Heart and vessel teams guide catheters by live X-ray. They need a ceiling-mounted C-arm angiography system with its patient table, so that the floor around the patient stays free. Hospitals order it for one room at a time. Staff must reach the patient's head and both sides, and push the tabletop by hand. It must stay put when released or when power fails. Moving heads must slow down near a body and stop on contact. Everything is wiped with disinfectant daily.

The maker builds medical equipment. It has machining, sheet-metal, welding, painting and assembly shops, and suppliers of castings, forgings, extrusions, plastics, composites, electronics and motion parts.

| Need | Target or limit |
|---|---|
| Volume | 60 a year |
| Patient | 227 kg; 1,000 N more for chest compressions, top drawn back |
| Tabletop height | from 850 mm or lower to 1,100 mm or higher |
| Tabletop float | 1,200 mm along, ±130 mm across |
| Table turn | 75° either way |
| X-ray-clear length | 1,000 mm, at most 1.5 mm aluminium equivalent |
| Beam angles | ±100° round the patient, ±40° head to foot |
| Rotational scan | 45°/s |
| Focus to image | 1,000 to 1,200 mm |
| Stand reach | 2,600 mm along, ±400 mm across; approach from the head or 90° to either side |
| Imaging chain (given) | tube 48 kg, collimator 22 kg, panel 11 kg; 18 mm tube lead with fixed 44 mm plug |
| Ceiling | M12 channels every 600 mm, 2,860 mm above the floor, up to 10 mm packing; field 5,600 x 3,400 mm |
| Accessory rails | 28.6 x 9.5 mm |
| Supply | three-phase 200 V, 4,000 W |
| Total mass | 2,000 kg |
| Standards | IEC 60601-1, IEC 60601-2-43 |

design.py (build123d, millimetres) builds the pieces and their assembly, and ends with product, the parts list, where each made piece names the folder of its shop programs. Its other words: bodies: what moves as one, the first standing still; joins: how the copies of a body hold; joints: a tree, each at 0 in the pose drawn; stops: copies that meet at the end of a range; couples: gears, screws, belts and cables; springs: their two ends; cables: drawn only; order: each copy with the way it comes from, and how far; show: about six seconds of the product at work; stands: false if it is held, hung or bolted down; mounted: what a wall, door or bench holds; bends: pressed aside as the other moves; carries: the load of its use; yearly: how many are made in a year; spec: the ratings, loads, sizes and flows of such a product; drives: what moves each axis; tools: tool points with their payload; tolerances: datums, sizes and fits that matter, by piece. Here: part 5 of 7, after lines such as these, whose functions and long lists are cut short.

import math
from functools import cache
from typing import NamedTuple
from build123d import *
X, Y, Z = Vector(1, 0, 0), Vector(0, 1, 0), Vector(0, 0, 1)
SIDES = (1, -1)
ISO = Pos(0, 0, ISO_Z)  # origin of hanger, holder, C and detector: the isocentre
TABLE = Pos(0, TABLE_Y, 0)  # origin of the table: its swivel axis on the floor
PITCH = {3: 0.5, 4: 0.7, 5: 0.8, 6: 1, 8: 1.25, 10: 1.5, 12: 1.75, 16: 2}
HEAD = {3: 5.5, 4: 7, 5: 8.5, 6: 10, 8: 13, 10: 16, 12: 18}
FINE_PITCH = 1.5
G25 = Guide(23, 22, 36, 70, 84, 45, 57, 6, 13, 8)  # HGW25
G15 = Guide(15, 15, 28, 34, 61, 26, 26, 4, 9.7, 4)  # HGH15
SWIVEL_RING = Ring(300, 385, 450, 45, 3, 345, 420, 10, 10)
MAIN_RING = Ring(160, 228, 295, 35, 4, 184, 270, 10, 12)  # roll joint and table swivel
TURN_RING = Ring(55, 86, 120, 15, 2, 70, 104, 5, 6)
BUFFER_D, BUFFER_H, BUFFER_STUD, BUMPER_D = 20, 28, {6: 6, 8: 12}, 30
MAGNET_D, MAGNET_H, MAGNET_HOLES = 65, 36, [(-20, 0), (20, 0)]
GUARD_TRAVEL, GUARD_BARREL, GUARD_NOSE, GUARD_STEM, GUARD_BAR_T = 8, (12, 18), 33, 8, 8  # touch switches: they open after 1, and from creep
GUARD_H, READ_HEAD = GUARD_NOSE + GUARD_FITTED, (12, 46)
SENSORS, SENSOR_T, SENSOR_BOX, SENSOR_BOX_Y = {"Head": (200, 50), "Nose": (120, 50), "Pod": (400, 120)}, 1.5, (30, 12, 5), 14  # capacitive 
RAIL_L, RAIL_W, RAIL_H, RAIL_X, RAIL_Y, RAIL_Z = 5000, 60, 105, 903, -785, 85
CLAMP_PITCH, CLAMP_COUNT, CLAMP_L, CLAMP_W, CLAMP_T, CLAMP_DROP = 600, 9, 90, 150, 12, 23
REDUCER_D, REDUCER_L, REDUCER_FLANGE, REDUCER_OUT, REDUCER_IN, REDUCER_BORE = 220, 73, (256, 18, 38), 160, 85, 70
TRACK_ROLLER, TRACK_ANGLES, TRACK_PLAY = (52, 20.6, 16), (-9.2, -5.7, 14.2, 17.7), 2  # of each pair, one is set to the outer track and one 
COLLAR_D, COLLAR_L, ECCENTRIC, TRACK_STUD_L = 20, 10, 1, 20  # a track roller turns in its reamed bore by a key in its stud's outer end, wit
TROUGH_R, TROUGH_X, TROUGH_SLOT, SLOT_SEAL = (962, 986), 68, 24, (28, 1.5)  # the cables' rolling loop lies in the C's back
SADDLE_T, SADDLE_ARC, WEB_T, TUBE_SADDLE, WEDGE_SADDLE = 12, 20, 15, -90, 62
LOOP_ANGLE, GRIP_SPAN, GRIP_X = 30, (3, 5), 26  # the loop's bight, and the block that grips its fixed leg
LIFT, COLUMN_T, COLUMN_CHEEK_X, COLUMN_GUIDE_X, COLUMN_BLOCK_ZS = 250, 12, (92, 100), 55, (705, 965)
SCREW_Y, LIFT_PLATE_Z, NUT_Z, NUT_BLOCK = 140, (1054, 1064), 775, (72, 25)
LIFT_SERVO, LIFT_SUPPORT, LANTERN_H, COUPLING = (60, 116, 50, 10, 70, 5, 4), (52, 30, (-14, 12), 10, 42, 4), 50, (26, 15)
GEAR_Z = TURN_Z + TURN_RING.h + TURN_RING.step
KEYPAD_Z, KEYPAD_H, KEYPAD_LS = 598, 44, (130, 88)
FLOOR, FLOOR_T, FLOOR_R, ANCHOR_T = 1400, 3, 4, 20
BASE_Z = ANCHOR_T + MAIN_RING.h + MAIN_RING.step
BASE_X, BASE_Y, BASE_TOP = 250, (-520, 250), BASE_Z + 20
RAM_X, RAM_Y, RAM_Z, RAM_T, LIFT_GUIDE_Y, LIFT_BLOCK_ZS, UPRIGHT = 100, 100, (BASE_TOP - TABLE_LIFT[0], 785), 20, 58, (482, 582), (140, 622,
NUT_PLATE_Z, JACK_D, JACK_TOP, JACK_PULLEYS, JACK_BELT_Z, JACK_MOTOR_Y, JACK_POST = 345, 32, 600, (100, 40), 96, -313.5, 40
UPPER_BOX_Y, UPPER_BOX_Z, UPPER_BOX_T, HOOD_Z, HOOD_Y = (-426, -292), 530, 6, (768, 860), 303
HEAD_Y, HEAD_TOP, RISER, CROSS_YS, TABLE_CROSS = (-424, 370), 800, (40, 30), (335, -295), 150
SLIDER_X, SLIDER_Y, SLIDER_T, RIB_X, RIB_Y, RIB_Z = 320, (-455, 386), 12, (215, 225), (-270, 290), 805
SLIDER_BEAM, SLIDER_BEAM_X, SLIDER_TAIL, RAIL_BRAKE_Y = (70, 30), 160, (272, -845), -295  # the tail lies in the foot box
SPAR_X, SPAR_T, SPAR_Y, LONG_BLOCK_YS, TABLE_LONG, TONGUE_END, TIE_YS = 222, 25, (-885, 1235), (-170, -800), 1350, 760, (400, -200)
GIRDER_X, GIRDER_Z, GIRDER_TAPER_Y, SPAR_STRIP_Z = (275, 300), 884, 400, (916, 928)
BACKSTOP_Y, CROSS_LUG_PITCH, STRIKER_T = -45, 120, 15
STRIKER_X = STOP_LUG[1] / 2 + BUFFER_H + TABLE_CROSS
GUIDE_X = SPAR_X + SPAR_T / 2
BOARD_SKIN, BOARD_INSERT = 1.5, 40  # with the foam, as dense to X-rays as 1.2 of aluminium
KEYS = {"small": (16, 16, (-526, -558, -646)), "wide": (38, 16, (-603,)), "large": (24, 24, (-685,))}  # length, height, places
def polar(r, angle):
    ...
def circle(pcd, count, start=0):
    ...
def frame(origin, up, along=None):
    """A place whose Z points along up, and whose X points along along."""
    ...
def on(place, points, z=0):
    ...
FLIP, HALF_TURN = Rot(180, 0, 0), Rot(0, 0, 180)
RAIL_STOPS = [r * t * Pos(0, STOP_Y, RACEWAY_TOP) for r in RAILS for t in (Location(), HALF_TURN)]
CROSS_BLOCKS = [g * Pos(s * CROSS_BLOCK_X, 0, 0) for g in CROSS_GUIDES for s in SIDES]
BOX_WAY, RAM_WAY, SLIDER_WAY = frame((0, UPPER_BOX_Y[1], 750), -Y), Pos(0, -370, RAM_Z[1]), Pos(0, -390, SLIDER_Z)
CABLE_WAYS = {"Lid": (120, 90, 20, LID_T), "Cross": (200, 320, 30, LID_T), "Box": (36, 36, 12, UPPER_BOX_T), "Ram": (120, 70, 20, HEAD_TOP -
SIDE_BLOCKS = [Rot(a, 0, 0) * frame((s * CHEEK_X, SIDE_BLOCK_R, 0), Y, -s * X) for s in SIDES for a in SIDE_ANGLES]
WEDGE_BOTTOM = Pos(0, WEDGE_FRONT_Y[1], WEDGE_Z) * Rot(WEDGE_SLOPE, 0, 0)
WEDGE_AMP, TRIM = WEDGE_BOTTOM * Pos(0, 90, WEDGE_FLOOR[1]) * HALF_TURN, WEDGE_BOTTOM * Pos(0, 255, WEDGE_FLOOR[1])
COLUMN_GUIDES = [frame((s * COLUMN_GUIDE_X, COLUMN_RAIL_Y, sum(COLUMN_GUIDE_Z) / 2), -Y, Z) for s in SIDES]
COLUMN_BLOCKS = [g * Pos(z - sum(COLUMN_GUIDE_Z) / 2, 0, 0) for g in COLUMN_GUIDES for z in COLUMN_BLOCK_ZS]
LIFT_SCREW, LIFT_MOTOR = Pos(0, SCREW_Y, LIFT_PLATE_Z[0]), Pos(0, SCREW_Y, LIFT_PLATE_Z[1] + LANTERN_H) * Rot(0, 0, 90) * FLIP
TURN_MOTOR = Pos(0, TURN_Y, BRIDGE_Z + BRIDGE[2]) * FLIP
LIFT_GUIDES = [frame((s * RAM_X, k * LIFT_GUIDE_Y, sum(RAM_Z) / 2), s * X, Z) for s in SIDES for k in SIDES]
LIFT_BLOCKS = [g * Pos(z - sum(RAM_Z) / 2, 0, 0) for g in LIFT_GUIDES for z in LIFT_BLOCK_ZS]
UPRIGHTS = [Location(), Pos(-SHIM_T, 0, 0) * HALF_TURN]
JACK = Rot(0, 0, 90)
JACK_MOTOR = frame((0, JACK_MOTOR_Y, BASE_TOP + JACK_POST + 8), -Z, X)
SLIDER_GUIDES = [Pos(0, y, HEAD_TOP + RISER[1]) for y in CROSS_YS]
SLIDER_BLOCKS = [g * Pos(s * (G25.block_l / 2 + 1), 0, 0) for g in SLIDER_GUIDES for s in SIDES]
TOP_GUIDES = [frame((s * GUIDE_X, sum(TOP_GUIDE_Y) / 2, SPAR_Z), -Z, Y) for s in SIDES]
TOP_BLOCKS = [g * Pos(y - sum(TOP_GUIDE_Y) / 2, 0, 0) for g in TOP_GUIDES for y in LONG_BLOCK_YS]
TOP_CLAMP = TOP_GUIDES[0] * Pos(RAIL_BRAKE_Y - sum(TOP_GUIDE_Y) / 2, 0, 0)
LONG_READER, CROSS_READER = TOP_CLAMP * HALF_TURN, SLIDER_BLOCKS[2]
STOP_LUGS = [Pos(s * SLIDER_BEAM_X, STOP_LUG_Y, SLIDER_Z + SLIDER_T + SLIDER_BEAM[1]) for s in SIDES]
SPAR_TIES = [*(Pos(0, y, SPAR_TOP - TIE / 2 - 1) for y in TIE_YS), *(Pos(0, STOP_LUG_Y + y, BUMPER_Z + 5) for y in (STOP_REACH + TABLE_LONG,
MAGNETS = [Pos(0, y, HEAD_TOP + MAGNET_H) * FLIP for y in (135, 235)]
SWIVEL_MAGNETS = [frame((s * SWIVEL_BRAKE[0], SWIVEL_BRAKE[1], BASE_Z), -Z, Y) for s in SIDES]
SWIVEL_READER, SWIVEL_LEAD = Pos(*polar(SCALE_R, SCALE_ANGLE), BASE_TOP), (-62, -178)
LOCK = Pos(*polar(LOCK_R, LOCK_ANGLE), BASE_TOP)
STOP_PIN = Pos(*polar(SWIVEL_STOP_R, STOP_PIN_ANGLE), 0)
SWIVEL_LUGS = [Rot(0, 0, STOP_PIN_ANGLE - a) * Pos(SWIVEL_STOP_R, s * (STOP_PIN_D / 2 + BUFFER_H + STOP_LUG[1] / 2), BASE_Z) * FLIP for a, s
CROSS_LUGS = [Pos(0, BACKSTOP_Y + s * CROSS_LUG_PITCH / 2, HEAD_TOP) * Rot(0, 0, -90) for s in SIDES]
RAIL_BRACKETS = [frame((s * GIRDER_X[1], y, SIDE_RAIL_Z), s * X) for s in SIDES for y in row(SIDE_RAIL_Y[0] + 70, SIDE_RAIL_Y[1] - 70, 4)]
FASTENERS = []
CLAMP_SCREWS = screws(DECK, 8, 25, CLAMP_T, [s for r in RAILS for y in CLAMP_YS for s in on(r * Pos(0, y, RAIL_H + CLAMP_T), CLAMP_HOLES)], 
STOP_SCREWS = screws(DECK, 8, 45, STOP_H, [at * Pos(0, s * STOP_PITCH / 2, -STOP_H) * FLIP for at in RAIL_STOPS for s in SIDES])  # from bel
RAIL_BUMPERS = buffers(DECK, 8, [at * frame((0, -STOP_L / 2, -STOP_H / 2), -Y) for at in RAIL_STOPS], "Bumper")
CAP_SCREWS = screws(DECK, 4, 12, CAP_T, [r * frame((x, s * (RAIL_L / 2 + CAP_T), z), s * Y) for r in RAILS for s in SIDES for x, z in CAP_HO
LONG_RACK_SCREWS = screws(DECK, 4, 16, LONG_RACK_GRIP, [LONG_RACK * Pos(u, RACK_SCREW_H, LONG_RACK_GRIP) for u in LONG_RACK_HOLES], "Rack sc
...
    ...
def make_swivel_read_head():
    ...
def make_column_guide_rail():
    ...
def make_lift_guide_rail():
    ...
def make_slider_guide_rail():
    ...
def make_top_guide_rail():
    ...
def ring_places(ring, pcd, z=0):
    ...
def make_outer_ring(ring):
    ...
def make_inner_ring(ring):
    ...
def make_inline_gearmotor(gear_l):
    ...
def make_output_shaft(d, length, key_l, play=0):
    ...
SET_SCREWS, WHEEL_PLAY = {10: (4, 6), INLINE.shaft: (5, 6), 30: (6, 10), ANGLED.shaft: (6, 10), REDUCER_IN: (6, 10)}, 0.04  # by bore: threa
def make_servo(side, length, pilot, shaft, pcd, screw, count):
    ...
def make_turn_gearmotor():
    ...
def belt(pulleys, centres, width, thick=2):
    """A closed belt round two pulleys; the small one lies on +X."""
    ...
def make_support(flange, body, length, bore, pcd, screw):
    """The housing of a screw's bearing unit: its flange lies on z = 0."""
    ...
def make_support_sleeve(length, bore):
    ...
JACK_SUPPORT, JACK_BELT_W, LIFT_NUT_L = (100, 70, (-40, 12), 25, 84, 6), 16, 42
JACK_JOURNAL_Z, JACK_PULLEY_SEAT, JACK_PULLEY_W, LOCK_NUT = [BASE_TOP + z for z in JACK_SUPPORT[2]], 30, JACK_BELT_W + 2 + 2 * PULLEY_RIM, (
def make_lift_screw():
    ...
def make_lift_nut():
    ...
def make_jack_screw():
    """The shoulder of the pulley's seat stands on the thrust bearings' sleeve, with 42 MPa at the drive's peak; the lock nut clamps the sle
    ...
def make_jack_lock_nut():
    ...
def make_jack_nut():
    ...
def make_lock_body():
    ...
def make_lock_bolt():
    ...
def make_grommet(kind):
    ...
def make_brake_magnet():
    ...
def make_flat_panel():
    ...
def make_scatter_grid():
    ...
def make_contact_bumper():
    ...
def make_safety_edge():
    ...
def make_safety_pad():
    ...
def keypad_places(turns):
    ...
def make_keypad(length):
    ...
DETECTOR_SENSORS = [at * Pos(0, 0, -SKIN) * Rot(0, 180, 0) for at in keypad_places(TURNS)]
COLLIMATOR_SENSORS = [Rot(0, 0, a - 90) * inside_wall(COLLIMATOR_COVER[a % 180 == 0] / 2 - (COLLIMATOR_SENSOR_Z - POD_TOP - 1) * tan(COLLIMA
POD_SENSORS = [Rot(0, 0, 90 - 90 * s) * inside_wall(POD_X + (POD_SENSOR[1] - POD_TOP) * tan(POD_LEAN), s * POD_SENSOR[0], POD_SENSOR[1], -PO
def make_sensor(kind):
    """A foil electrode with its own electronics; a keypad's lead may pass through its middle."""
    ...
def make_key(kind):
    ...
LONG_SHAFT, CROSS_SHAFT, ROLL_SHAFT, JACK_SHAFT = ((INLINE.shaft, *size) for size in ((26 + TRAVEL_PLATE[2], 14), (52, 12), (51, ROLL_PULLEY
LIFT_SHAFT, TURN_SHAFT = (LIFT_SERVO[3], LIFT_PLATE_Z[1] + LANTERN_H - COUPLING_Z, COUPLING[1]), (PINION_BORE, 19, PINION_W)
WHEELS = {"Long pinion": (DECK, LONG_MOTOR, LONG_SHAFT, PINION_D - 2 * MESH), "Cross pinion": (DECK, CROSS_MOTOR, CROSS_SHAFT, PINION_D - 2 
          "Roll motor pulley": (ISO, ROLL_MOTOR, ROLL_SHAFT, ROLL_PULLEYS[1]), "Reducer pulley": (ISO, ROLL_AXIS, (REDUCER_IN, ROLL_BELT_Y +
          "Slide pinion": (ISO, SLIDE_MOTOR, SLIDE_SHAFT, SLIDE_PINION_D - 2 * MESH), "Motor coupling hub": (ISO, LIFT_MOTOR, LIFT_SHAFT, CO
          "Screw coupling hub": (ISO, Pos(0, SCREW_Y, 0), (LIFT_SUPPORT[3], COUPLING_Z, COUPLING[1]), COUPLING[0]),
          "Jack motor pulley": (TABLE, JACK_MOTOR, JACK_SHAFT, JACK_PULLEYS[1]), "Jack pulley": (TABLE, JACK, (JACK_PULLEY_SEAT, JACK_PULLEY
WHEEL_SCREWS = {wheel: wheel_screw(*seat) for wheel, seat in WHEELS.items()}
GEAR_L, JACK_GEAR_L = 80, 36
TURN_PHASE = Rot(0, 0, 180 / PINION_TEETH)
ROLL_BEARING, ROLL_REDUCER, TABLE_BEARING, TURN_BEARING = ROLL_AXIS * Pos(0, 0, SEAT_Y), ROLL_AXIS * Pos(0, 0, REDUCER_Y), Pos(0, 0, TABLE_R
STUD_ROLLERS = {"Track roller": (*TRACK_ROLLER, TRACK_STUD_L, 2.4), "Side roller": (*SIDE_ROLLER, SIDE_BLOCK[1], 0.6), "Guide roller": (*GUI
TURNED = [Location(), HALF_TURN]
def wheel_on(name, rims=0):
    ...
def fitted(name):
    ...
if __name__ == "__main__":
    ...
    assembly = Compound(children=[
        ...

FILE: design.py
        ISO * WEDGE_BOTTOM * make_wedge_floor(),  # Wedge floor-1
        ISO * TRIM * make_trim_weight(),  # Trim weight-1
        ISO * make_mast(),  # Mast-1
        ISO * make_nut_block(),  # Nut block-1
        ISO * Pos(0, SCREW_Y, NUT_Z) * make_lift_nut(),  # Ball nut-1
        ISO * make_column_back(),  # Column back-1
        ISO * make_column_foot(),  # Column foot-1
        *[ISO * Pos(x, 0, 0) * make_column_cheek() for x in (0, -sum(COLUMN_CHEEK_X))],  # Column cheek
        ISO * make_column_roof(),  # Column roof-1
        ISO * make_column_cover(),  # Column cover-1
        *[ISO * g * make_column_guide_rail() for g in COLUMN_GUIDES],  # Column guide rail
        *[ISO * b * make_guide_block(G15) for b in COLUMN_BLOCKS],  # Column guide block
        ISO * make_lift_plate(),  # Lift plate-1
        ISO * LIFT_SCREW * FLIP * make_support(*LIFT_SUPPORT),  # Ball screw support-1
        ISO * LIFT_SCREW * FLIP * make_support_sleeve(*LIFT_SUPPORT[2:4]),  # Ball screw support sleeve-1
        ISO * LIFT_SCREW * make_lift_screw(),  # Ball screw-1
        wheel_on("Screw coupling hub"),  # Screw coupling hub-1
        ISO * make_motor_lantern(),  # Motor lantern-1
        ISO * LIFT_MOTOR * make_servo(*LIFT_SERVO),  # Lift servomotor-1
        ISO * LIFT_MOTOR * make_output_shaft(*LIFT_SHAFT),  # Lift motor shaft-1
        wheel_on("Motor coupling hub"),  # Motor coupling hub-1
        ISO * TURN_BEARING * make_outer_ring(TURN_RING),  # Turn outer ring-1
        ISO * TURN_BEARING * make_inner_ring(TURN_RING),  # Turn inner ring-1
        ISO * make_turn_bridge(),  # Turn bridge-1
        ISO * TURN_MOTOR * make_turn_gearmotor(),  # Turn gearmotor-1
        ISO * TURN_MOTOR * TURN_PHASE * make_output_shaft(*TURN_SHAFT, WHEEL_PLAY),  # Turn motor shaft-1
        ISO * TURN_MOTOR * TURN_PHASE * Pos(0, 0, TURN_SHAFT[1] - PINION_W) * make_turn_pinion(),  # Turn pinion-1
        ISO * Pos(0, 0, GEAR_Z) * make_turn_gear(),  # Turn gear-1
        ISO * make_detector_hub(),  # Detector hub-1
        ISO * make_detector_carrier(),  # Detector carrier-1
        *[ISO * t * make_guard_bar() for t in TURNED],  # Guard bar
        ISO * make_detector_hood(),  # Detector hood-1
        ISO * make_detector_pan(),  # Detector pan-1
        ISO * make_flat_panel(),  # Flat panel-1
        ISO * make_scatter_grid(),  # Scatter grid-1
        ISO * make_contact_bumper(),  # Contact bumper-1
        *[ISO * at * make_keypad(KEYPAD_LS[0]) for at in keypad_places((0, 180))],  # Long keypad
        *[ISO * at * make_keypad(KEYPAD_LS[1]) for at in keypad_places((90, 270))],  # Short keypad
        *[ISO * at * make_sensor("Head") for at in DETECTOR_SENSORS + COLLIMATOR_SENSORS[1::2]],  # Head sensor
        *[ISO * at * make_sensor("Nose") for at in COLLIMATOR_SENSORS[::2]],  # Nose sensor
        *[ISO * at * make_sensor("Pod") for at in POD_SENSORS],  # Pod sensor
        TABLE * make_anchor_plate(),  # Anchor plate-1
        TABLE * make_floor_pan(),  # Floor pan-1
        TABLE * STOP_PIN * make_stop_pin(),  # Stop pin-1
        TABLE * make_table_hub(),  # Table hub-1
        TABLE * make_table_base(),  # Table base-1
        *[TABLE * at * make_upright() for at in UPRIGHTS],  # Upright
        *[TABLE * at * make_sleeve_bar() for at in SLEEVE_BARS],  # Sleeve bar
        *[TABLE * at * make_brake_magnet() for at in MAGNETS + SWIVEL_MAGNETS],  # Brake magnet
        TABLE * Pos(0, 0, ANCHOR_T + FLOOR_T) * make_swivel_scale(),  # Swivel scale-1
        TABLE * SWIVEL_READER * make_swivel_read_head(),  # Swivel read head-1
        TABLE * LOCK * make_lock_body(),  # Lock body-1
        TABLE * LOCK * make_lock_bolt(),  # Lock bolt-1
        TABLE * Pos(0, 0, BASE_TOP) * make_support(*JACK_SUPPORT),  # Jack support-1
        TABLE * JACK * Pos(0, 0, BASE_TOP) * make_support_sleeve(*JACK_SUPPORT[2:4]),  # Jack support sleeve-1
        TABLE * JACK * make_jack_screw(),  # Jack screw-1
        TABLE * Pos(0, 0, JACK_JOURNAL_Z[0]) * make_jack_lock_nut(),  # Jack lock nut-1
        TABLE * Pos(0, 0, NUT_PLATE_Z) * make_jack_nut(),  # Jack nut-1
        wheel_on("Jack pulley", rims=2),  # Jack pulley-1
        TABLE * make_jack_motor_plate(),  # Jack motor plate-1
        TABLE * JACK_MOTOR * make_inline_gearmotor(JACK_GEAR_L),  # Jack gearmotor-1
        TABLE * JACK_MOTOR * make_output_shaft(*JACK_SHAFT),  # Jack motor shaft-1
        wheel_on("Jack motor pulley", rims=2),  # Jack motor pulley-1
        TABLE * Pos(0, 0, JACK_BELT_Z) * Rot(0, 0, -90) * belt(JACK_PULLEYS, -JACK_MOTOR_Y, JACK_BELT_W),  # Jack belt-1
        *[TABLE * t * make_lower_sleeve() for t in TURNED],  # Lower sleeve
        *[TABLE * t * make_upper_sleeve() for t in TURNED],  # Upper sleeve
        TABLE * make_safety_edge(),  # Safety edge-1
        TABLE * make_plinth(),  # Plinth-1
        TABLE * make_motor_housing(),  # Motor housing-1
        TABLE * make_ram_side(),  # Ram side-1
        TABLE * make_ram_side_left(),  # Ram side left-1
        *[TABLE * Pos(0, s * (RAM_Y - 12), 0) * make_ram_web() for s in SIDES],  # Ram web
        TABLE * make_nut_plate(),  # Nut plate-1
        *[TABLE * g * make_lift_guide_rail() for g in LIFT_GUIDES],  # Lift guide rail
        *[TABLE * b * make_guide_block(G25) for b in LIFT_BLOCKS],  # Lift guide block
        TABLE * make_head_plate(),  # Head plate-1
        TABLE * RAM_WAY * make_grommet("Ram"),  # Ram grommet-1
        *[TABLE * Pos(0, y, HEAD_TOP) * make_riser() for y in CROSS_YS],  # Riser
        TABLE * make_rail_hood(),  # Rail hood-1
        TABLE * make_frame_cover(),  # Frame cover-1
        TABLE * make_upper_box(),  # Upper box-1
        TABLE * Pos(0, sum(UPPER_BOX_Y) / 2, UPPER_BOX_Z) * make_safety_pad(),  # Safety pad-1
        TABLE * make_upper_box_front(),  # Upper box front-1
        TABLE * BOX_WAY * make_grommet("Box"),  # Box grommet-1
        *[TABLE * g * make_slider_guide_rail() for g in SLIDER_GUIDES],  # Slider guide rail
        *[TABLE * b * make_guide_block(G25) for b in SLIDER_BLOCKS],  # Slider guide block
        TABLE * CROSS_READER * make_read_head(),  # Cross read head-1
        TABLE * make_slider_plate(),  # Slider plate-1
        *[TABLE * Pos(s * SLIDER_BEAM_X, 0, 0) * make_slider_beam() for s in SIDES],  # Slider beam
        *[TABLE * at * make_stop_lug() for at in STOP_LUGS + CROSS_LUGS + SWIVEL_LUGS],  # Stop lug
        TABLE * Pos(0, BACKSTOP_Y, HEAD_TOP) * make_backstop(),  # Backstop-1
        *[TABLE * Pos(s * (STRIKER_X + STRIKER_T / 2), BACKSTOP_Y, 0) * make_striker() for s in SIDES],  # Striker
        TABLE * SLIDER_WAY * make_grommet("Slider"),  # Slider grommet-1
        *[TABLE * Pos(x, 0, 0) * make_slider_rib() for x in (0, -sum(RIB_X))],  # Slider rib
        *[TABLE * g * make_top_guide_rail() for g in TOP_GUIDES],  # Top guide rail
        *[TABLE * b * make_guide_block(G25) for b in TOP_BLOCKS],  # Top guide block
        TABLE * TOP_CLAMP * make_guide_block(G25),  # Rail brake-1
        TABLE * LONG_READER * make_read_head(),  # Long read head-1
        *[TABLE * Pos(x, 0, 0) * make_spar() for x in (0, -2 * GUIDE_X)],  # Spar
        *[TABLE * Pos(x, 0, 0) * make_spar_strip() for x in (0, -SPAR_X - SPAR_T - GIRDER_X[0])],  # Spar strip
        *[TABLE * Pos(x, 0, 0) * make_girder() for x in (0, -sum(GIRDER_X))],  # Girder
        *[TABLE * at * make_spar_tie() for at in SPAR_TIES],  # Spar tie
        TABLE * make_board_core(),  # Board core-1
        *[TABLE * Pos(x, 0, 0) * make_board_insert() for x in (0, -2 * INSERT_X - BOARD_INSERT)],  # Board insert
        TABLE * make_patient_board(),  # Patient board-1
        TABLE * make_deck(),  # Deck-1
        TABLE * make_top_cover(),  # Top cover-1
        *[TABLE * at * make_rail_bracket() for at in RAIL_BRACKETS],  # Rail bracket
        *[TABLE * at * make_accessory_rail() for at in SIDE_RAIL_PLACES],  # Accessory rail
        TABLE * make_foot_lid_cover(),  # Foot box lid-1
        TABLE * make_foot_pan(),  # Foot box pan-1
        TABLE * make_key_panel(),  # Key panel-1
        *[TABLE * at * make_key("small") for at in key_places("small")],  # Small key
        *[TABLE * at * make_key("wide") for at in key_places("wide")],  # Wide key
        *[TABLE * at * make_key("large") for at in key_places("large")],  # Large key
        *fitted("Blue screw M4x12"),  # Blue screw M4x12
        *fitted("Bright screw M8x80"),  # Bright screw M8x80
        *fitted("Buffer M6x28"),  # Buffer M6x28
        *fitted("Bumper M8x28"),  # Bumper M8x28
        *fitted("Button screw M5x16"),  # Button screw M5x16
        *fitted("Button screw M6x25"),  # Button screw M6x25
        *fitted("Button screw M8x16"),  # Button screw M8x16
        *fitted("Cover screw M3x6"),  # Cover screw M3x6
        *fitted("Cover screw M4x8"),  # Cover screw M4x8
        *fitted("Cover screw M4x10"),  # Cover screw M4x10
        *fitted("Cover screw M4x12"),  # Cover screw M4x12
        *fitted("Cover screw M4x16"),  # Cover screw M4x16
        *fitted("Dowel 4x20"),  # Dowel 4x20
        *fitted("Dowel 6x20"),  # Dowel 6x20
        *fitted("Dowel 8x16"),  # Dowel 8x16
        *fitted("Dowel 8x24"),  # Dowel 8x24
        *fitted("Dowel 10x30"),  # Dowel 10x30
        *fitted("Earth screw M5x8"),  # Earth screw M5x8
        *fitted("Flush screw M3x10"),  # Flush screw M3x10
        *fitted("Flush screw M4x12"),  # Flush screw M4x12
        *fitted("Flush screw M5x20"),  # Flush screw M5x20
        *fitted("Flush screw M5x30"),  # Flush screw M5x30
        *fitted("Flush screw M8x25"),  # Flush screw M8x25
        *fitted("Flush screw M10x35"),  # Flush screw M10x35
        *fitted("Flush screw M10x45"),  # Flush screw M10x45
        *fitted("Grey screw M4x10"),  # Grey screw M4x10
        *fitted("Painted screw M4x12"),  # Painted screw M4x12
        *fitted("Painted screw M4x20"),  # Painted screw M4x20
        *fitted("Painted screw M4x25"),  # Painted screw M4x25
        *fitted("Post M3x10"),  # Post M3x10
        *fitted("Post M4x22"),  # Post M4x22
        *fitted("Post M4x25"),  # Post M4x25
        *fitted("Post M4x40"),  # Post M4x40
        *fitted("Post M4x85"),  # Post M4x85
        *fitted("Post M4x120"),  # Post M4x120
        *fitted("Post M4x205"),  # Post M4x205
        *fitted("Post M5x30"),  # Post M5x30
        *fitted("Post M6x75"),  # Post M6x75
        *fitted("Post M8x40"),  # Post M8x40
        *fitted("Post M8x85"),  # Post M8x85
        *fitted("Rack screw M4x16"),  # Rack screw M4x16
        *fitted("Screw M3x6"),  # Screw M3x6
        *fitted("Screw M4x8"),  # Screw M4x8
        *fitted("Screw M4x10"),  # Screw M4x10
        *fitted("Screw M4x14"),  # Screw M4x14
        *fitted("Screw M4x16"),  # Screw M4x16
        *fitted("Screw M4x20"),  # Screw M4x20
        *fitted("Screw M4x40"),  # Screw M4x40
        *fitted("Screw M5x12"),  # Screw M5x12
        *fitted("Screw M5x16"),  # Screw M5x16
        *fitted("Screw M5x20"),  # Screw M5x20
        *fitted("Screw M5x30"),  # Screw M5x30
        *fitted("Screw M5x35"),  # Screw M5x35
        *fitted("Screw M5x70"),  # Screw M5x70
        *fitted("Screw M6x16"),  # Screw M6x16
        *fitted("Screw M6x20"),  # Screw M6x20
        *fitted("Screw M6x25"),  # Screw M6x25
        *fitted("Screw M6x50"),  # Screw M6x50
        *fitted("Screw M6x70"),  # Screw M6x70
        *fitted("Screw M8x16"),  # Screw M8x16
        *fitted("Screw M8x20"),  # Screw M8x20
        *fitted("Screw M8x25"),  # Screw M8x25
        *fitted("Screw M8x30"),  # Screw M8x30
        *fitted("Screw M8x35"),  # Screw M8x35
        *fitted("Screw M8x45"),  # Screw M8x45
        *fitted("Screw M10x25"),  # Screw M10x25
        *fitted("Screw M10x30"),  # Screw M10x30
        *fitted("Screw M10x40"),  # Screw M10x40
        *fitted("Screw M10x45"),  # Screw M10x45
        *fitted("Screw M10x55"),  # Screw M10x55
        *fitted("Screw M10x80"),  # Screw M10x80
        *fitted("Screw M12x45"),  # Screw M12x45
        *fitted("Set screw M4x6"),  # Set screw M4x6
        *fitted("Set screw M5x6"),  # Set screw M5x6
        *fitted("Set screw M6x10"),  # Set screw M6x10
        *fitted("Set screw M6x12"),  # Set screw M6x12
    ])


# ---------------------------------------------------------------- pieces

GREY, LIGHT_BLUE, BLUE_GREY, LILAC, CREAM, TAN = (f"#{c} paint" for c in ("b4b4ab", "a9bbe0", "8f989d", "a5a6ad", "cfd0c3", "a09878"))
STEEL, SHEET, ALUMINIUM, PROFILE, ZINC, BRIGHT = "mild steel S235", "steel DC01", "aluminium 6061-T6", "aluminium 6063-T6", "zinc steel", "aluminium"
MADE = [
    (PROFILE, GREY, ["Rail", "C beam"]),
    ("aluminium A356", GREY, ["Hanger"]),
    ("spring steel", "steel", ["Rail track", "Inner track", "Outer track", "Guard spring"]),
    ("stainless spring steel 301", "stainless steel", ["Side strip"]),
    ("alloy steel 42CrMo4", "steel", ["Axle", "Turn gear", "Turn pinion"]),
    ("steel C45", GREY, ["Roll shaft"]),
    ("steel C45", "steel", ["Stop pin"]),
    (STEEL, GREY, ["Foot beam", "Head beam", "Drive side plate", "Plain side plate", "Side tube", "Cross stop", "Trolley foot", "Trolley plate", "Arm post", "Post cap", "Support plate", "Drive cheek", "Plain cheek", "Cross side",
                   "Holder back", "Slide drive plate", "Table base", "Upright", "Sleeve bar", "Ram web", "Nut plate", "Riser", "Upper box front", "Anchor plate", "Spar tie", "Rail pad", "Rack pad", "Stop lug", "Backstop", "Striker", "Spar strip"]),
    ("structural steel S355", GREY, ["Holder cheek", "Holder cheek left", "Ram side", "Ram side left", "Head plate", "Slider plate", "Slider beam", "Spar", "Girder"]),
    (STEEL, TAN, ["Arm tube", "Arm flange", "Arm rod", "Arm stub", "Hose hanger"]),
    (STEEL, ZINC, ["Rail stop", "Slide stop", "Holder tie", "Side roller block", "Trim weight", "Jack motor plate", "Travel motor plate", "Table hub", "Motor plate", "Slider rib", "Cable blade", "Centre tube"]),
    (SHEET, GREY, ["Rail cap", "Foot lid", "Head lid", "Cross lid", "Box cover", "Lower sleeve", "Upper sleeve", "Rail hood", "Upper box", "Key panel"]),
    (SHEET, CREAM, ["Floor pan"]),
    (SHEET, LILAC, ["Foot box lid"]),
    (ALUMINIUM, GREY, ["Box floor", "Hose port cap", "Saddle", "Cradle web", "Wedge web", "Wedge web left", "Wedge front", "Tongue", "Wedge floor", "Column back", "Column foot", "Column cheek", "Column roof"]),
    (ALUMINIUM, BRIGHT, ["Rail clamp", "Reducer mount", "Mast", "Nut block", "Lift plate", "Detector hub", "Detector carrier", "Motor lantern", "Turn bridge", "Guard frame", "Guard bar", "Board insert", "Rail bracket"]),
    ("aluminium 5052-H32", BRIGHT, ["Deck"]),
    ("stainless steel 304", "stainless steel", ["Accessory rail", "Guide shim", "Roller shim"]),
    ("ABS", GREY, ["Carriage tray", "Holder cover right", "Holder cover left", "Tube cover right", "Tube cover left", "Collimator cover", "Column cover", "Detector hood", "Detector pan", "Plinth", "Motor housing", "Frame cover"]),
    ("ABS", LIGHT_BLUE, ["Rear cover"]),
    (SHEET, BLUE_GREY, ["Top cover"]),
    ("ABS", CREAM, ["Foot box pan"]),
    ("foam", "#e8e4d0 plastic", ["Board core"]),
    ("FR4", "green plastic", ["Brake board"]),
]
PIECES = {name: {"folder": name.lower().replace(" ", "_"), "material": material, "finish": finish} for material, finish, names in MADE for name in names}


def xyz(v):
    return [round(c, 4) + 0.0 for c in Vector(v)]


def threads(d, depth, places, male=False, pitch=0):
    return [{"male": male, "d": d, "pitch": pitch or PITCH[d], "from": xyz(p.position), "to": xyz((p * Pos(0, 0, -depth)).position)} for p in places]


def buy(title, *parts, finish="steel", material="steel"):
    """A unit that is sold as one: each part is (name, grams) or (name, grams, threads)."""
    for name, grams, *holes in parts:
        PIECES[name] = {"bought": title, "finish": finish, "material": material, **({"grams": grams} if grams else {}), **({"threads": holes[0]} if holes else {})}


def flat(points, z=0):
    return on(Location(), points, z)


def flipped(places):
    return [p * FLIP for p in places]


def seated(group):
    return threads(group.d, group.length - group.grip + 1, [s * Pos(0, 0, -group.grip) for s in group.seats])


BLACK, RED = "#222222 plastic", "#c0281e plastic"
G25_THREADS, G15_THREADS = (threads(g.block_screw, 2 * g.block_screw + 1, block_holes(g)) for g in (G25, G15))
buy("rack and pinion set m1.5, rack 12x16x3000, pinion z30", ("Long rack", 4100), ("Long pinion", 140), finish=GREY)
buy("rack and pinion set m1.5, rack 12x16x980, pinion z30", ("Cross rack", 1330), ("Cross pinion", 120))
buy("curved rack and pinion set m2, hardened, rack 32 wide on R988, pinion z60", ("Slide rack", 4600), ("Slide pinion", 1480), finish=GREY)
buy("servo gearmotor 400 W 200 V, planetary 40:1, 24 V brake, absolute encoder", ("Travel gearmotor", 4600), ("Travel motor shaft", 0), ("Cross gearmotor", 4600), ("Cross motor shaft", 0), finish=BLACK)
buy("angle servo gearmotor 200 W 200 V, 200:1, shaft 32 on bearings for 9 kN, 24 V brake, absolute encoder", ("Swivel gearmotor", 7200), ("Swivel motor shaft", 0), finish=BLACK)
buy("angle servo gearmotor 400 W 200 V, 70:1, shaft 32 on bearings for 9 kN, 24 V brake, absolute encoder", ("Slide gearmotor", 7500), ("Slide motor shaft", 0), finish=BLACK)
buy("servo gearmotor 400 W 200 V, planetary 8:1, 24 V brake, absolute encoder", ("Jack gearmotor", 3800), ("Jack motor shaft", 0), finish=BLACK)
buy("servomotor 1 kW 200 V 3.2 Nm, 24 V brake 3.8 Nm, absolute encoder", ("Roll servomotor", 3700, threads(6, 21, flat(circle(90, 4, 45)))), ("Roll motor shaft", 0), finish=BLACK)
buy("servomotor 200 W 200 V 0.64 Nm, 24 V brake 1.3 Nm, absolute encoder", ("Lift servomotor", 1300, threads(5, 17, flat(circle(LIFT_SERVO[4], 4, 135)))), ("Lift motor shaft", 0), finish=BLACK)
buy("servo gearmotor 20 W 24 V, planetary 100:1, with power-off brake, encoder and built-in field-bus drive with safe torque off and separate 24 V inlets for logic and power", ("Turn gearmotor", 600, threads(3, 8, flat([(-14, 0), (14, 0)]))), ("Turn motor shaft", 0), finish=BLACK)
buy("sealed slewing ring 300x450x45 with internal ring rack m2 z150 and pinion z32", ("Swivel outer ring", 14000, threads(10, 26, flipped(ring_places(SWIVEL_RING, SWIVEL_RING.outer_pcd)))), ("Swivel inner ring", 15000), ("Swivel pinion", 560))
buy("sealed crossed roller ring 160x295x35", ("Main outer ring", 7000), ("Main inner ring", 5600, threads(10, MAIN_RING.h, ring_places(MAIN_RING, MAIN_RING.inner_pcd, MAIN_RING.h + MAIN_RING.step))))
buy("sealed crossed roller ring 55x120x15", ("Turn outer ring", 600), ("Turn inner ring", 400))

buy("hollow cycloidal reducer 119:1, 980 Nm", ("Reducer case", 9000, threads(6, 14, flat(ADAPTER_HOLES, REDUCER_L))), ("Reducer output", 8000), ("Reducer input", 1400))
buy("timing pulley HTD 5M z38 with three flanges for two belts of 15, keyed bore 19", ("Roll motor pulley", 220), finish=BRIGHT, material="aluminium")
buy("timing pulley HTD 5M z95 for two belts of 15, keyed bore 85", ("Reducer pulley", 1000), finish=BRIGHT, material="aluminium")
buy("all-metal cross-slide coupling 26, keyed bores 10, 10 Nm", ("Motor coupling hub", 50), ("Screw coupling hub", 50))
buy("timing pulley HTD 5M z25 with two flanges for a belt of 16, keyed bore 19", ("Jack motor pulley", 160))
buy("timing pulley HTD 5M z63 with two flanges for a belt of 16, keyed bore 30", ("Jack pulley", 1130))
for belt_name, belt_title, belt_grams in (("Roll belt", "HTD 5M 1025 x 15", 65), ("Jack belt", "HTD 5M 850 x 16", 60)):
    buy(f"timing belt {belt_title}", (belt_name, belt_grams), finish="black rubber", material="rubber")
buy("ball screw 12 x 5 with flanged nut and safety nut", ("Ball screw", 350), ("Ball nut", 190))
buy("screw support unit 10, paired angular contact bearings and lock nut", ("Ball screw support", 170), ("Ball screw support sleeve", 30))
buy("lead screw Tr32x6 with bronze nut and safety nut", ("Jack screw", 3200, threads(JACK_SUPPORT[3], LOCK_NUT[1] + 4, flat([(0, 0)], JACK_JOURNAL_Z[0] + 2), True, FINE_PITCH)), ("Jack nut", 1100, threads(6, 14, flat(circle(66, 4, 45)))))
buy("screw support unit 25, paired thrust bearings", ("Jack support", 1400), ("Jack support sleeve", 130))
buy("self-locking slotted nut M25x1.5", ("Jack lock nut", 30, threads(JACK_SUPPORT[3], LOCK_NUT[1], [Location()], pitch=FINE_PITCH)))
buy("linear guide HGW25 x 1448, two blocks", ("Cross guide rail", 4640), ("Cross guide block", 590, G25_THREADS))
buy("linear guide HGH15 x 574, two blocks", ("Column guide rail", 830), ("Column guide block", 180, G15_THREADS))
buy("linear guide HGW25 x 544, two blocks", ("Lift guide rail", 1750), ("Lift guide block", 590, G25_THREADS))
buy("linear guide HGW25 x 496, two blocks; one rail with absolute magnetic scale and read head 24 V", ("Slider guide rail", 1600), ("Slider guide block", 590, G25_THREADS), ("Cross read head", 40))
buy("linear guide HGW25 x 2110, two blocks; one rail with absolute magnetic scale, read head and power-off rail brake 24 V 12 W, 400 N",
    ("Top guide rail", 6800), ("Top guide block", 590, G25_THREADS), ("Rail brake", 900, G25_THREADS), ("Long read head", 40))
buy("self-adhesive absolute magnetic ring scale 370", ("Swivel scale", 90), finish=BLACK, material="rubber")
buy("read head M12 for an absolute magnetic scale, 24 V", ("Swivel read head", 60, threads(12, BASE_TOP - BASE_Z, [Location()], True)), finish="stainless steel")
buy("power-off magnet brake 65 with floating, lined pole, 24 V 8 W, 1000 N", ("Brake magnet", 750, threads(5, 14, flipped(flat(MAGNET_HOLES)))), finish=ZINC)
buy("solenoid locking bolt 16 x 15, locked by its spring, with a switch that closes when it is home, 24 V 20 W", ("Lock body", 850), ("Lock bolt", 190), finish=ZINC)
for way, way_grams in (("Lid", 14), ("Cross", 35), ("Box", 5), ("Ram", 22), ("Slider", 8)):
    buy(f"self-adhesive edge grommet strip for a wall of {CABLE_WAYS[way][3]}, cut to length", (f"{way} grommet", way_grams), finish="black rubber", material="rubber EPDM")
buy("track roller 52 x 20.6 with eccentric collar 20, stud M16x1.5 with a hexagon socket", ("Track roller", 380, threads(TRACK_ROLLER[2], TRACK_STUD_L - COLLAR_L, flat([(0, 0)], -COLLAR_L), True, FINE_PITCH)))
PIECES["Roller nut"] = {"bought": "ISO4035 M16x1.5"}
for roller, title, roller_grams in (("Side roller", "full-complement cam follower 22 x 12, stud M10", 45), ("Guide roller", "cam follower 16 x 11, stud M6", 19)):
    buy(title, (roller, roller_grams, threads(*STUD_ROLLERS[roller][2:4], [Location()], True)))
buy("radial shaft seal 140x170x12 NBR", ("Roll seal", 110), finish="black rubber", material="rubber NBR")
buy("servo amplifier 200 V 1 kW with field bus, two-channel safety inputs, safe torque off, speed and direction, and brake output", ("Servo amplifier", 1000), finish=BRIGHT, material="aluminium")
buy("medical power supply 200 V to 24 V 400 W, fused", ("Power supply", 850), finish=BRIGHT, material="aluminium")
buy("safety contactor 4 x 20 A with mirror contact, coil 24 V", ("Safety contactor", 550), finish="#d8c020 plastic", material="PA6")
buy("safety controller 24 V: two-channel inputs with test pulses, two safe outputs, contactor feedback, field bus", ("Safety controller", 350), finish="#d8c020 plastic", material="PA6")
buy("fused junction box for 24 V, field bus and safety inputs", ("Junction box", 250, threads(4, 10, flipped(flat(JUNCTION_HOLES)))), finish=BLACK, material="PA6")
buy("plunger limit switch M12, two break contacts, 8 travel, 24 V", ("Guard switch", 40, threads(*GUARD_BARREL, [Location()], True)), ("Guard plunger", 14, threads(4, 10, [Pos(0, 0, GUARD_H)])), finish=ZINC)
buy("shim ring DIN 988 17x24x0.5", ("Axle washer", 1))
buy("circlip DIN 471 17x1", ("Circlip", 1), finish="blackened steel", material="spring steel")
buy("self-adhesive edge grommet for a tube of 66 x 2", ("Tube grommet", 4), finish="black rubber", material="rubber EPDM")
buy("self-adhesive two-lip slot seal 56 x 1.5, cut to length", ("Slot seal", 300), finish="#b4b4ab plastic", material="rubber EPDM")
buy("split cable grip for six lines, self-adhesive", ("Cable grip", 25), finish="black rubber", material="rubber EPDM")
buy("carbon fibre and epoxy resin, laid 1.5 thick on the core, 4.5 through the clamp, and infused under vacuum", ("Patient board", 6200), finish=BLUE_GREY, material="carbon-fibre epoxy resin")
buy("ring terminal M5 with toothed washer, 4 mm2", ("Earth lug", 3), finish=ZINC, material="copper")
buy("ribbed plug for tube 22 x 2", ("Rod plug", 3), finish=TAN, material="HDPE")
buy("ribbed plug for tube 32 x 2", ("Stub plug", 6), finish=TAN, material="HDPE")
buy("keyed socket for 3 x 200 V 20 A, earth, stop chain and field bus", ("Supply socket", 90), finish=GREY, material="aluminium")
buy("hinged strain-relief clamp for a cable of 18", ("Lead clamp", 45), finish=GREY, material="PA6")
buy("socket block for two coolant couplings, stator lead and image fibre", ("Tube socket", 600), finish=BLACK, material="PA6")
buy("rotating-anode X-ray tube assembly 125 kV, liquid cooled, with stator and thermal switch", ("X-ray tube", 48000, seated(COLLIMATOR_SCREWS) + seated(POD_POSTS)), finish="#e0e0d8 paint", material="aluminium")
buy("motorised collimator 24 V with blades, rotation, four filters and field bus", ("Collimator", 22000, seated(GUARD_FRAME_SCREWS)), finish=BLACK)
buy("flat panel detector, image field 300 x 240, 24 V 40 W, fibre link", ("Flat panel", 11000, seated(GRID_SCREWS)), finish=BLACK, material="aluminium")
buy("anti-scatter grid, ratio 10, 44 lines/cm", ("Scatter grid", 1600), finish=BLACK, material="aluminium")
buy("contact safety bumper, 24 V", ("Contact bumper", 250), finish="#a9bbe0 plastic", material="rubber EPDM")
for sensor, (sensor_l, sensor_w) in SENSORS.items():
    buy(f"self-adhesive capacitive proximity sensor {sensor_l} x {sensor_w}, range 100, two channels, 24 V", (f"{sensor} sensor", round(sensor_l * sensor_w / 500) + 5), finish=BLACK, material="PET")
buy("safety switching edge 8 x 12 with a self-adhesive lip, two channels, 24 V, cut to length", ("Safety edge", 220), finish="#b4b4ab plastic", material="rubber EPDM")
buy("self-adhesive safety switching pad 480 x 130 x 8, two channels, 24 V", ("Safety pad", 450), finish="#b4b4ab plastic", material="rubber EPDM")
buy("self-adhesive membrane keypad 130 x 44", ("Long keypad", 9), finish="#8fb0c8 plastic", material="PET")
buy("self-adhesive membrane keypad 88 x 44", ("Short keypad", 6), finish="#8fb0c8 plastic", material="PET")
buy("emergency stop button 22 mm, two break contacts, with clamping nut", ("Stop button", 45), finish=RED, material="PA6")
for (key, (key_l, key_h, _)), action in zip(KEYS.items(), ("push switch", "centre-off rocker switch with two contacts in series each way", "emergency stop switch, latching, two break contacts")):
    buy(f"clip-in {action}, {key_l} x {key_h}, 24 V", (f"{key.title()} key", 10), finish=RED, material="PA6")
PIECES["Trolley bearing"] = {"bought": "BEARING 6203"}
for wheel, (_, _, (bore, _, width), _) in WHEELS.items():
    thread, length = SET_SCREWS[bore]
    PIECES[wheel]["threads"] = threads(thread, length + 1, [frame((-bore / 2 - length - 1, 0, width / 2), -X)])
for g in FASTENERS:
    stud = threads(g.d, g.length, [Location()], True)
    if g.kind == "Post":
        buy(f"hexagon spacer M{g.d} x {g.high}, male and female", (g.name, round(0.0058 * HEAD[g.d] ** 2 * g.high), stud + threads(g.d, post_depth(g), [Pos(0, 0, g.high)])), finish=ZINC)
    elif g.kind == "Buffer":
        buy(f"steel-cored end stop {BUFFER_D} x {BUFFER_H}, stud M{g.d}", (g.name, 55, stud), finish=BLACK)
    elif g.kind == "Bumper":
        buy(f"polyurethane crane bumper {BUMPER_D} x {BUFFER_H}, 40 J, stud M{g.d}", (g.name, 40, stud), finish=BLACK, material="TPU")
    elif g.kind == "Dowel":
        PIECES[g.name] = {"bought": f"ISO2338 {g.d}x{g.length}"}
    else:
        paint = {"Cover screw": GREY, "Painted screw": GREY, "Rack screw": GREY, "Blue screw": LIGHT_BLUE, "Grey screw": LILAC, "Bright screw": "stainless steel"}.get(g.kind)
        PIECES[g.name] = {"bought": f"{SCREW_HEADS[g.kind]} M{g.d}x{g.length}", **({"finish": paint} if paint else {})}


# ---------------------------------------------------------------- bodies and order of assembly

def copies(name, count, start=1):
    return [f"{name}-{k}" for k in range(start, start + count)]


def named(group):
    like = [g for g in FASTENERS if g.name == group.name]
    before = next(k for k, g in enumerate(like) if g is group)
    return copies(group.name, len(group.seats), 1 + sum(len(g.seats) for g in like[:before]))


def numbered(what):
    return [n if n[-1].isdigit() else f"{n}-1" for n in ([what] if isinstance(what, str) else what)]


def put(what, way=None, travel=30):
    return [{"put": numbered(what), **({"from": xyz(way), "travel": travel} if way else {})}]


def put_by(what, *path):
    return [{"put": numbered(what), "path": [xyz(move) for move in path]}]


def lay(what, how="wound"):
    return [{"put": [name], "in_place": how} for name in numbered(what)]


def pair(name, way=X, travel=30, start=1):
    """Two copies, one from each side."""
    return [step for k, s in enumerate(SIDES) for step in put(f"{name}-{start + k}", way * s, travel)]


def by_seats(names, seats, travel):
    ways = {}
    for name, seat in zip(names, seats):
        ways.setdefault(tuple(xyz(Plane(seat).z_dir)), []).append(name)
    return [step for way, batch in ways.items() for step in put(batch, way, travel)]


def screw(*groups, travel=0):
    return [step for g in groups for step in by_seats(named(g), g.seats, travel or g.length + 2)]


def joined(steps):
    return [step for part in steps for step in part]


def bench(name, *steps):
    return [{"group": name, "steps": joined(steps)}]


def aside(name, way, travel, *steps):
    """A sub-assembly that is built on the bench and then put in."""
    return bench(name, *steps) + [{"put": [f"@{name}"], "from": xyz(way), "travel": travel}]


def members(steps):
    return [n for s in steps for n in (members(s["steps"]) if "group" in s else s["put"]) if n[0] != "@"]


COUPLING_HUBS = ["Screw coupling hub", "Motor coupling hub"]
COLLIMATOR_FOILS = ["Nose sensor-1", "Head sensor-5", "Nose sensor-2", "Head sensor-6"]
BODIES = {body: numbered(names) for body, names in {
    "building": ["Main outer ring-2"],
    "long carriage": copies("Cross guide rail", 2),
    "long pinion": ["Travel motor shaft", "Long pinion", *named(WHEEL_SCREWS["Long pinion"])],
    "cross carriage": [*copies("Cross guide block", 4), "Swivel outer ring"],
    "cross pinion": ["Cross motor shaft", "Cross pinion", *named(WHEEL_SCREWS["Cross pinion"])],
    "swivel pinion": ["Swivel motor shaft", "Swivel pinion", *named(WHEEL_SCREWS["Swivel pinion"])],
    "hanger": [],
    "roll rotor": ["Roll motor shaft", "Roll motor pulley", *named(WHEEL_SCREWS["Roll motor pulley"])],
    "reducer input": ["Reducer input", "Reducer pulley", *named(WHEEL_SCREWS["Reducer pulley"])],
    "holder": ["Main inner ring-1", "Roll shaft", "Centre tube", "Tube grommet", "Reducer output", *named(SHAFT_SCREWS), *named(OUTPUT_SCREWS)],
    "slide pinion": ["Slide motor shaft", "Slide pinion", *named(WHEEL_SCREWS["Slide pinion"])],
    "C": [*copies("Column guide block", 4), "Mast", "Nut block", "Ball nut", *joined(named(g) for g in (COLUMN_BLOCK_SCREWS, NUT_SCREWS, NUT_BLOCK_SCREWS, MAST_SCREWS, MAST_DOWELS))],
    "tube guard": ["Collimator cover", *COLLIMATOR_FOILS, *copies("Guard plunger", 4), *named(COLLIMATOR_COVER_SCREWS)],
    "column": [],
    "ball screw": ["Ball screw", "Ball screw support sleeve", "Lift motor shaft", *COUPLING_HUBS, *joined(named(WHEEL_SCREWS[hub]) for hub in COUPLING_HUBS)],
    "turn pinion": ["Turn motor shaft", "Turn pinion"],
    "detector": ["Turn inner ring", "Turn gear", "Detector hub", *named(GEAR_SCREWS), *named(TURN_STOP_PIN)],
    "detector guard": ["Detector pan", *copies("Guard plunger", 4, 5), *named(DETECTOR_PAN_SCREWS)],
    "table base": ["Main inner ring-2", *copies("Lift guide block", 8)],
    "jack screw": ["Jack screw", "Jack support sleeve", "Jack lock nut", "Jack pulley", *named(WHEEL_SCREWS["Jack pulley"])],
    "lock bolt": ["Lock bolt"],
    "jack rotor": ["Jack motor shaft", "Jack motor pulley", *named(WHEEL_SCREWS["Jack motor pulley"])],
    "ram": ["Jack nut-1"],
    "slider": [*copies("Slider guide block", 4), *copies("Top guide block", 4), "Rail brake", "Cross read head", "Long read head", *named(TOP_BLOCK_SCREWS)],
    "top": [],
}.items()}


def link(body, *steps):
    """Steps whose copies belong to a body, unless they are listed above or in an inner link."""
    taken = set(joined(BODIES.values()))
    BODIES[body] += [n for n in members(joined(steps)) if n not in taken]
    return joined(steps)


def drive_unit(axis, motor, wheel, way):
    return put([motor, f"{axis} motor shaft"]) + put(wheel, way, 35) + screw(WHEEL_SCREWS[wheel], travel=16)


def guide(axis, k, way, travel=30, more=()):
    return put([f"{axis} guide rail-{k}", *copies(f"{axis} guide block", 2, 2 * k - 1), *more], way, travel)

def guide_fixing(axis, group, g, blocks, shifts, more=()):
    """A set of rails' screws: first those in the open, then the others, with the blocks slid along by shifts."""
    names, hidden = named(group), [any((b.inverse() * s).position.length < g.block_l / 2 + HEAD[g.rail_screw] for b in blocks) for s in group.seats]
    slid = {n: xyz(Plane(b).x_dir * by) for n, b, by in zip([*copies(f"{axis} guide block", len(blocks) - len(more)), *more], blocks, shifts * len(blocks))}
    open_ones, others = (by_seats(*zip(*((n, s) for n, s, h in zip(names, group.seats, hidden) if h == under)), 45) for under in (False, True))
    return open_ones + [{**step, "aside": slid} for step in others]


def earth(k, group):
    return by_seats([f"Earth lug-{k}"], group.seats, 10) + screw(group)


def rail(k):
    mine = lambda group: [n for j, n in enumerate(named(group)) if j * 2 // len(group.seats) == k - 1]
    return put(f"Rail-{k}", -Z if k > 1 else None) + put(copies("Rail track", 2, 2 * k - 1), Y, RAIL_L) + put(copies("Rail clamp", CLAMP_COUNT, CLAMP_COUNT * (k - 1) + 1), Z) + put(mine(CLAMP_SCREWS), Z, 27)


def rail_stop(k):
    """The bumper is screwed in on the bench; the stop then slides in from the rail's end."""
    out = Plane(RAIL_STOPS[k - 1]).y_dir
    return aside(f"rail stop {k}", out, 330, put(f"Rail stop-{k}"), put(named(RAIL_BUMPERS)[k - 1], -out, 14))


def trolley_wheels(k):
    """Axles and bearings go in after all welding; the inner washers and bearings are lowered between trolley and side plate."""
    s = SIDES[k > 2]
    outer, inner = ([4 * k - j for j in js] for js in ((3, 1), (2, 0))[::s])
    steps = put(copies("Axle", 2, 2 * k - 1), s * X, 45)
    for name in ("Axle washer", "Trolley bearing"):
        steps += put([f"{name}-{j}" for j in outer], s * X, 20) + put_by([f"{name}-{j}" for j in inner], -15.2 * s * X, 60 * Z)
    return steps + lay(copies("Circlip", 4, 4 * k - 3), "opened")


def cheek(k):
    """A holder cheek with its rollers. They are set and locked from outside once the C is in, before the covers go on."""
    s = SIDES[k - 1]
    blocks = copies("Side roller block", 2, 2 * k - 1)
    return aside(f"cheek {k}", s * X, 150, put(("Holder cheek", "Holder cheek left")[k - 1]), put(copies("Track roller", 4, 4 * k - 3), -s * X, 22), put(copies("Roller nut", 4, 4 * k - 3), s * X, 12),
                 put(copies("Roller shim", 2, 2 * k - 1), -s * X), put(blocks, -s * X), put(named(SIDE_BLOCK_SCREWS)[4 * k - 4:4 * k], s * X, 27),
                 by_seats(copies("Side roller", 2, 2 * k - 1), SIDE_BLOCKS[2 * k - 2:], 18)) + screw(CHEEK_SCREWS[k - 1])


def radial(angle):
    return Vector(0, *polar(1, angle))


def lined(cover, sensors, seats, way, travel):
    """A cover, with its proximity sensors stuck in first."""
    return aside(cover.lower(), way, travel, put(cover), by_seats(sensors, seats, 10))


def guards(start, way):
    """Four touch switches, and the springs on their plungers."""
    return joined(put([f"Guard switch-{k}", f"Guard plunger-{k}"], way, 20) for k in range(start, start + 4)) + put(copies("Guard spring", 4, start), way, 22)


# Both carriages, their drives and the hanger are built on the bench and run into the rails as one; all later work is from below or from the side.
# For service the carriage is run under a hatch in the false ceiling, where its lids lift off
CARRIAGE_STEPS = link(
    "long carriage", put("Foot beam"), put(["Rail pad-1", "Rack pad"], Y), put("Drive side plate", X), put("Plain side plate", -X), put("Head beam", Z, 160), put("Rail pad-2", -Y), put(copies("Side tube", 2), Z, 160), pair("Cross stop", -X),
    put(copies("Trolley foot", 2), X), put(copies("Trolley foot", 2, 3), -X), put(copies("Trolley plate", 4), Z),
    put("Arm post", -Z), put("Post cap", -Z), put("Arm stub", -Z), put("Arm tube", X), put("Arm flange", Z), put("Arm rod", -X),
    *(trolley_wheels(k) for k in range(1, 5)), put(copies("Guide roller", 2), Z),
    guide("Cross", 1, Y), guide("Cross", 2, -Y), guide_fixing("Cross", CROSS_GUIDE_SCREWS, G25, CROSS_BLOCKS, [110]), screw(CARRIAGE_BUMPERS), put("Cross rack", Y), screw(CROSS_RACK_SCREWS, travel=50),
    aside("travel drive", -X, 60, drive_unit("Travel", "Travel gearmotor", "Long pinion", X), put("Travel motor plate", X, 40), screw(LONG_MOTOR_SCREWS, travel=270)), screw(TRAVEL_PLATE_SCREWS),
    put(["Servo amplifier-1", "Power supply-1", "Safety controller", *copies("Safety contactor", 2)], Z, 160), screw(*BEAM_CASE_SCREWS), earth(2, BEAM_EARTH),
    put(["Foot lid", "Head lid"], Z), screw(FOOT_LID_SCREWS, HEAD_LID_SCREWS), lay(copies("Lid grommet", 3)),
    put("Box floor", Z), screw(ARM_SCREWS), put("Hose port cap", -Z), screw(PORT_SCREWS), put("Tube socket", Z), screw(BOX_SOCKET_SCREWS, BOX_POSTS), put("Box cover", Z, 100), screw(BOX_SCREWS),
    put("Hose hanger", -X, 560), screw(HOOK_SCREW), put("Rod plug", -X), put("Stub plug", -Z))
CROSS_STEPS = link(
    "cross carriage",
    aside("cross frame", Z, 200, put("Support plate"), put(["Drive cheek", "Plain cheek"], Z), pair("Cross side")), pair("Guide shim", -X, 110), screw(*CROSS_BLOCK_SCREWS), screw(TRAY_POSTS), put("Carriage tray", -Z, 80), screw(TRAY_SCREWS),
    aside("cross drive", Y, 80, drive_unit("Cross", "Cross gearmotor", "Cross pinion", -Y)), screw(CROSS_MOTOR_SCREWS, travel=270), put(copies("Servo amplifier", 2, 2), Z, 160), screw(CROSS_AMP_SCREWS), earth(3, CROSS_EARTH),
    aside("hanger", -Z, 90, link(
        "hanger", put("Hanger"), screw(HUB_DOWELS), put(["Swivel inner ring", "Swivel outer ring"], Z), screw(SWIVEL_INNER_SCREWS), put("Roll seal", -Y, 30), put(["Main outer ring-1", "Main inner ring-1"], Y, 150), put("Roll shaft", Y, 220), screw(SHAFT_SCREWS),
        put("Reducer mount", Y, 100), screw(MOUNT_SCREWS), put(["Reducer case", "Reducer output", "Reducer input"], Y, 80), screw(OUTPUT_SCREWS, CASE_SCREWS),
        aside("roll drive", Y, 200, put("Motor plate"), put(["Roll servomotor", "Roll motor shaft"], -Y, 50), screw(ROLL_MOTOR_SCREWS), put("Servo amplifier-4", -Y), screw(ROLL_AMP_SCREWS), earth(4, HANGER_EARTH)), screw(ADAPTER_SCREWS),
        put(["Roll motor pulley", "Reducer pulley"], Y, 35), screw(WHEEL_SCREWS["Roll motor pulley"], WHEEL_SCREWS["Reducer pulley"], travel=34), lay(copies("Roll belt", 2)),
        put("Centre tube", Y, 160), put("Tube grommet", Y, 10), put("Rear cover", BLUE_WAY, 220), screw(BLUE_SCREWS))),
    screw(SWIVEL_OUTER_SCREWS), aside("swivel drive", Z, 220, put(["Swivel gearmotor", "Swivel motor shaft"]), put("Swivel pinion", -Z, 35), screw(WHEEL_SCREWS["Swivel pinion"], travel=20)), screw(SWIVEL_MOTOR_SCREWS),
    put("Cross lid", Z), screw(CROSS_LID_SCREWS), lay("Cross grommet"))
CEILING_STEPS = link(
    "building", rail(1), put("Long rack", -X), screw(LONG_RACK_SCREWS), put("Supply socket", -X), screw(RAIL_SOCKET_SCREWS), earth(1, RAIL_EARTH), rail(2), put("Lead clamp", X), screw(LEAD_CLAMP_SCREWS), aside("carriages", Y, 2700, CARRIAGE_STEPS, CROSS_STEPS),
    *(rail_stop(k) for k in range(1, 5)), screw(STOP_SCREWS, travel=75),
    put(["Rail cap-1", "Rail cap-4"], Y), put(["Rail cap-2", "Rail cap-3"], -Y), screw(CAP_SCREWS))
C_STEPS = link(
    "holder", aside("holder back", -Y, 30, put("Holder back"), put("Slide drive plate", -Y)), screw(BACK_SCREWS), put("Servo amplifier-5", -Y), screw(SLIDE_AMP_SCREWS), earth(5, HOLDER_EARTH),
    put(["Slide gearmotor", "Slide motor shaft"], X, 120), screw(SLIDE_MOTOR_SCREWS, travel=110), cheek(1), put(copies("Holder tie", 2), -X), screw(TIE_SCREWS[0], BLADE_POSTS),
    aside("C", -X, 220, link(
        "C", put("C beam"), pair("Side strip"), pair("Inner track"), pair("Outer track"), pair("Slide stop"), pair("Slide stop", start=3), screw(SLIDE_STOP_SCREWS), put("Slide rack", -X, 40), screw(SLIDE_RACK_SCREWS),
        put_by("Cable grip", -(GRIP_X + TROUGH_X) / 2 * X, 40 * radial(sum(GRIP_SPAN) / 2)), lay("Slot seal"))),
    put("Slide pinion", -X, 40), screw(WHEEL_SCREWS["Slide pinion"], travel=50), put_by("Cable blade", 45 * Y, -150 * X), screw(BLADE_SCREWS),
    cheek(2), screw(TIE_SCREWS[1], HOLDER_POSTS), put("Holder cover right", X, 240), put("Holder cover left", -X, 240), screw(HOLDER_SCREWS),
    link("C", aside("cradle", Z, 60, put("Saddle-1"), pair("Cradle web")), screw(CRADLE_SCREWS, CRADLE_DOWELS, travel=200), put("X-ray tube", Z, 80), screw(TUBE_SCREWS), put("Collimator", Z), screw(COLLIMATOR_SCREWS, POD_POSTS),
         lined("Tube cover right", ["Pod sensor-1"], POD_SENSORS[:1], X, 200), put("Stop button", -X), lined("Tube cover left", ["Pod sensor-2"], POD_SENSORS[1:], -X, 200), screw(POD_SCREWS),
         put("Guard frame", Z, 60), screw(GUARD_FRAME_SCREWS), guards(1, Z), lined("Collimator cover", COLLIMATOR_FOILS, COLLIMATOR_SENSORS, Z, 210), screw(COLLIMATOR_COVER_SCREWS),
         aside("wedge", -radial(WEDGE_SADDLE), 150, put("Saddle-2"), put("Wedge web", X), put("Wedge web left", -X), put("Wedge front", -Y), put("Tongue", -Y)), screw(WEDGE_SCREWS, WEDGE_DOWELS, travel=120), screw(MAST_DOWELS), put("Junction box", -Z, 200), screw(JUNCTION_SCREWS),
         aside("wedge floor", -Z, 70, put("Wedge floor"), put(["Servo amplifier-6", "Trim weight"], Z), screw(WEDGE_AMP_SCREWS, TRIM_SCREWS), earth(6, C_EARTH)), screw(WEDGE_FLOOR_SCREWS)))
COLUMN_STEPS = link(
    "column",
    aside("column", -Y, 60, put("Column back"), put("Column foot", -Y), put(copies("Column cheek", 2), -Y), screw(COLUMN_FOOT_SCREWS, COLUMN_CHEEK_SCREWS, COLUMN_SOLE_SCREWS), put("Column roof", Z), screw(COLUMN_ROOF_SCREWS),
          guide("Column", 1, -Y), guide("Column", 2, -Y), guide_fixing("Column", COLUMN_GUIDE_SCREWS, G15, COLUMN_BLOCKS, [100]),
          put("Mast", -Y, 150), screw(COLUMN_BLOCK_SCREWS),
          aside("lift drive", -Y, 120, put("Lift plate"), put(["Ball screw support", "Ball screw support sleeve"], -Z), screw(LIFT_SUPPORT_SCREWS), put(["Ball screw", "Ball nut"], -Z, 60),
                put(COUPLING_HUBS, Z), screw(WHEEL_SCREWS["Screw coupling hub"], travel=15), put("Motor lantern", Z, 60), put(["Lift servomotor", "Lift motor shaft"], Z, 40), screw(LIFT_MOTOR_SCREWS), screw(WHEEL_SCREWS["Motor coupling hub"], travel=30),
                put("Nut block", -Z, 55), screw(NUT_SCREWS)), screw(LIFT_PLATE_SCREWS, NUT_BLOCK_SCREWS)),
    screw(MAST_SCREWS), put(["Turn outer ring", "Turn inner ring"], Z), screw(TURN_OUTER_SCREWS, travel=60), aside("detector hub", -Z, 50, put("Detector hub"), screw(TURN_STOP_PIN)), put("Turn gear", Z, 15), screw(GEAR_SCREWS, BRIDGE_DOWELS, travel=60),
    bench("turn drive", put(["Turn gearmotor", "Turn motor shaft"]), put("Turn bridge", -Z, 40), screw(TURN_MOTOR_SCREWS, travel=40), put("Turn pinion", -Z)), [{"put": ["@turn drive"], "path": [xyz(40 * Z), xyz(-220 * Y)]}], screw(BRIDGE_SCREWS), put("Column cover", -Y, 350), screw(COLUMN_SCREWS),
    link("detector", aside("detector head", -Z, 20, put("Detector carrier"), lined("Detector hood", copies("Head sensor", 4), DETECTOR_SENSORS, Z, 120), screw(HOOD_SCREWS), put("Contact bumper", Z, 120),
                           by_seats(copies("Long keypad", 2) + copies("Short keypad", 2), keypad_places((0, 180, 90, 270)), 5)),
         screw(CARRIER_SCREWS, PANEL_POSTS), aside("panel", -Z, 100, put("Flat panel"), put(copies("Guard bar", 2), Z)), screw(PANEL_SCREWS, travel=70), put("Scatter grid", -Z), screw(GRID_SCREWS),
         guards(5, -Z), put("Detector pan", -Z, 50), screw(DETECTOR_PAN_SCREWS)))
TABLE_STEPS = link(
    "building", put("Anchor plate", Z), put("Stop pin", Z), put("Floor pan", Z, 60), screw(FLOOR_SCREWS), put("Swivel scale", Z), put(["Main outer ring-2", "Main inner ring-2"], Z), screw(TABLE_OUTER_SCREWS),
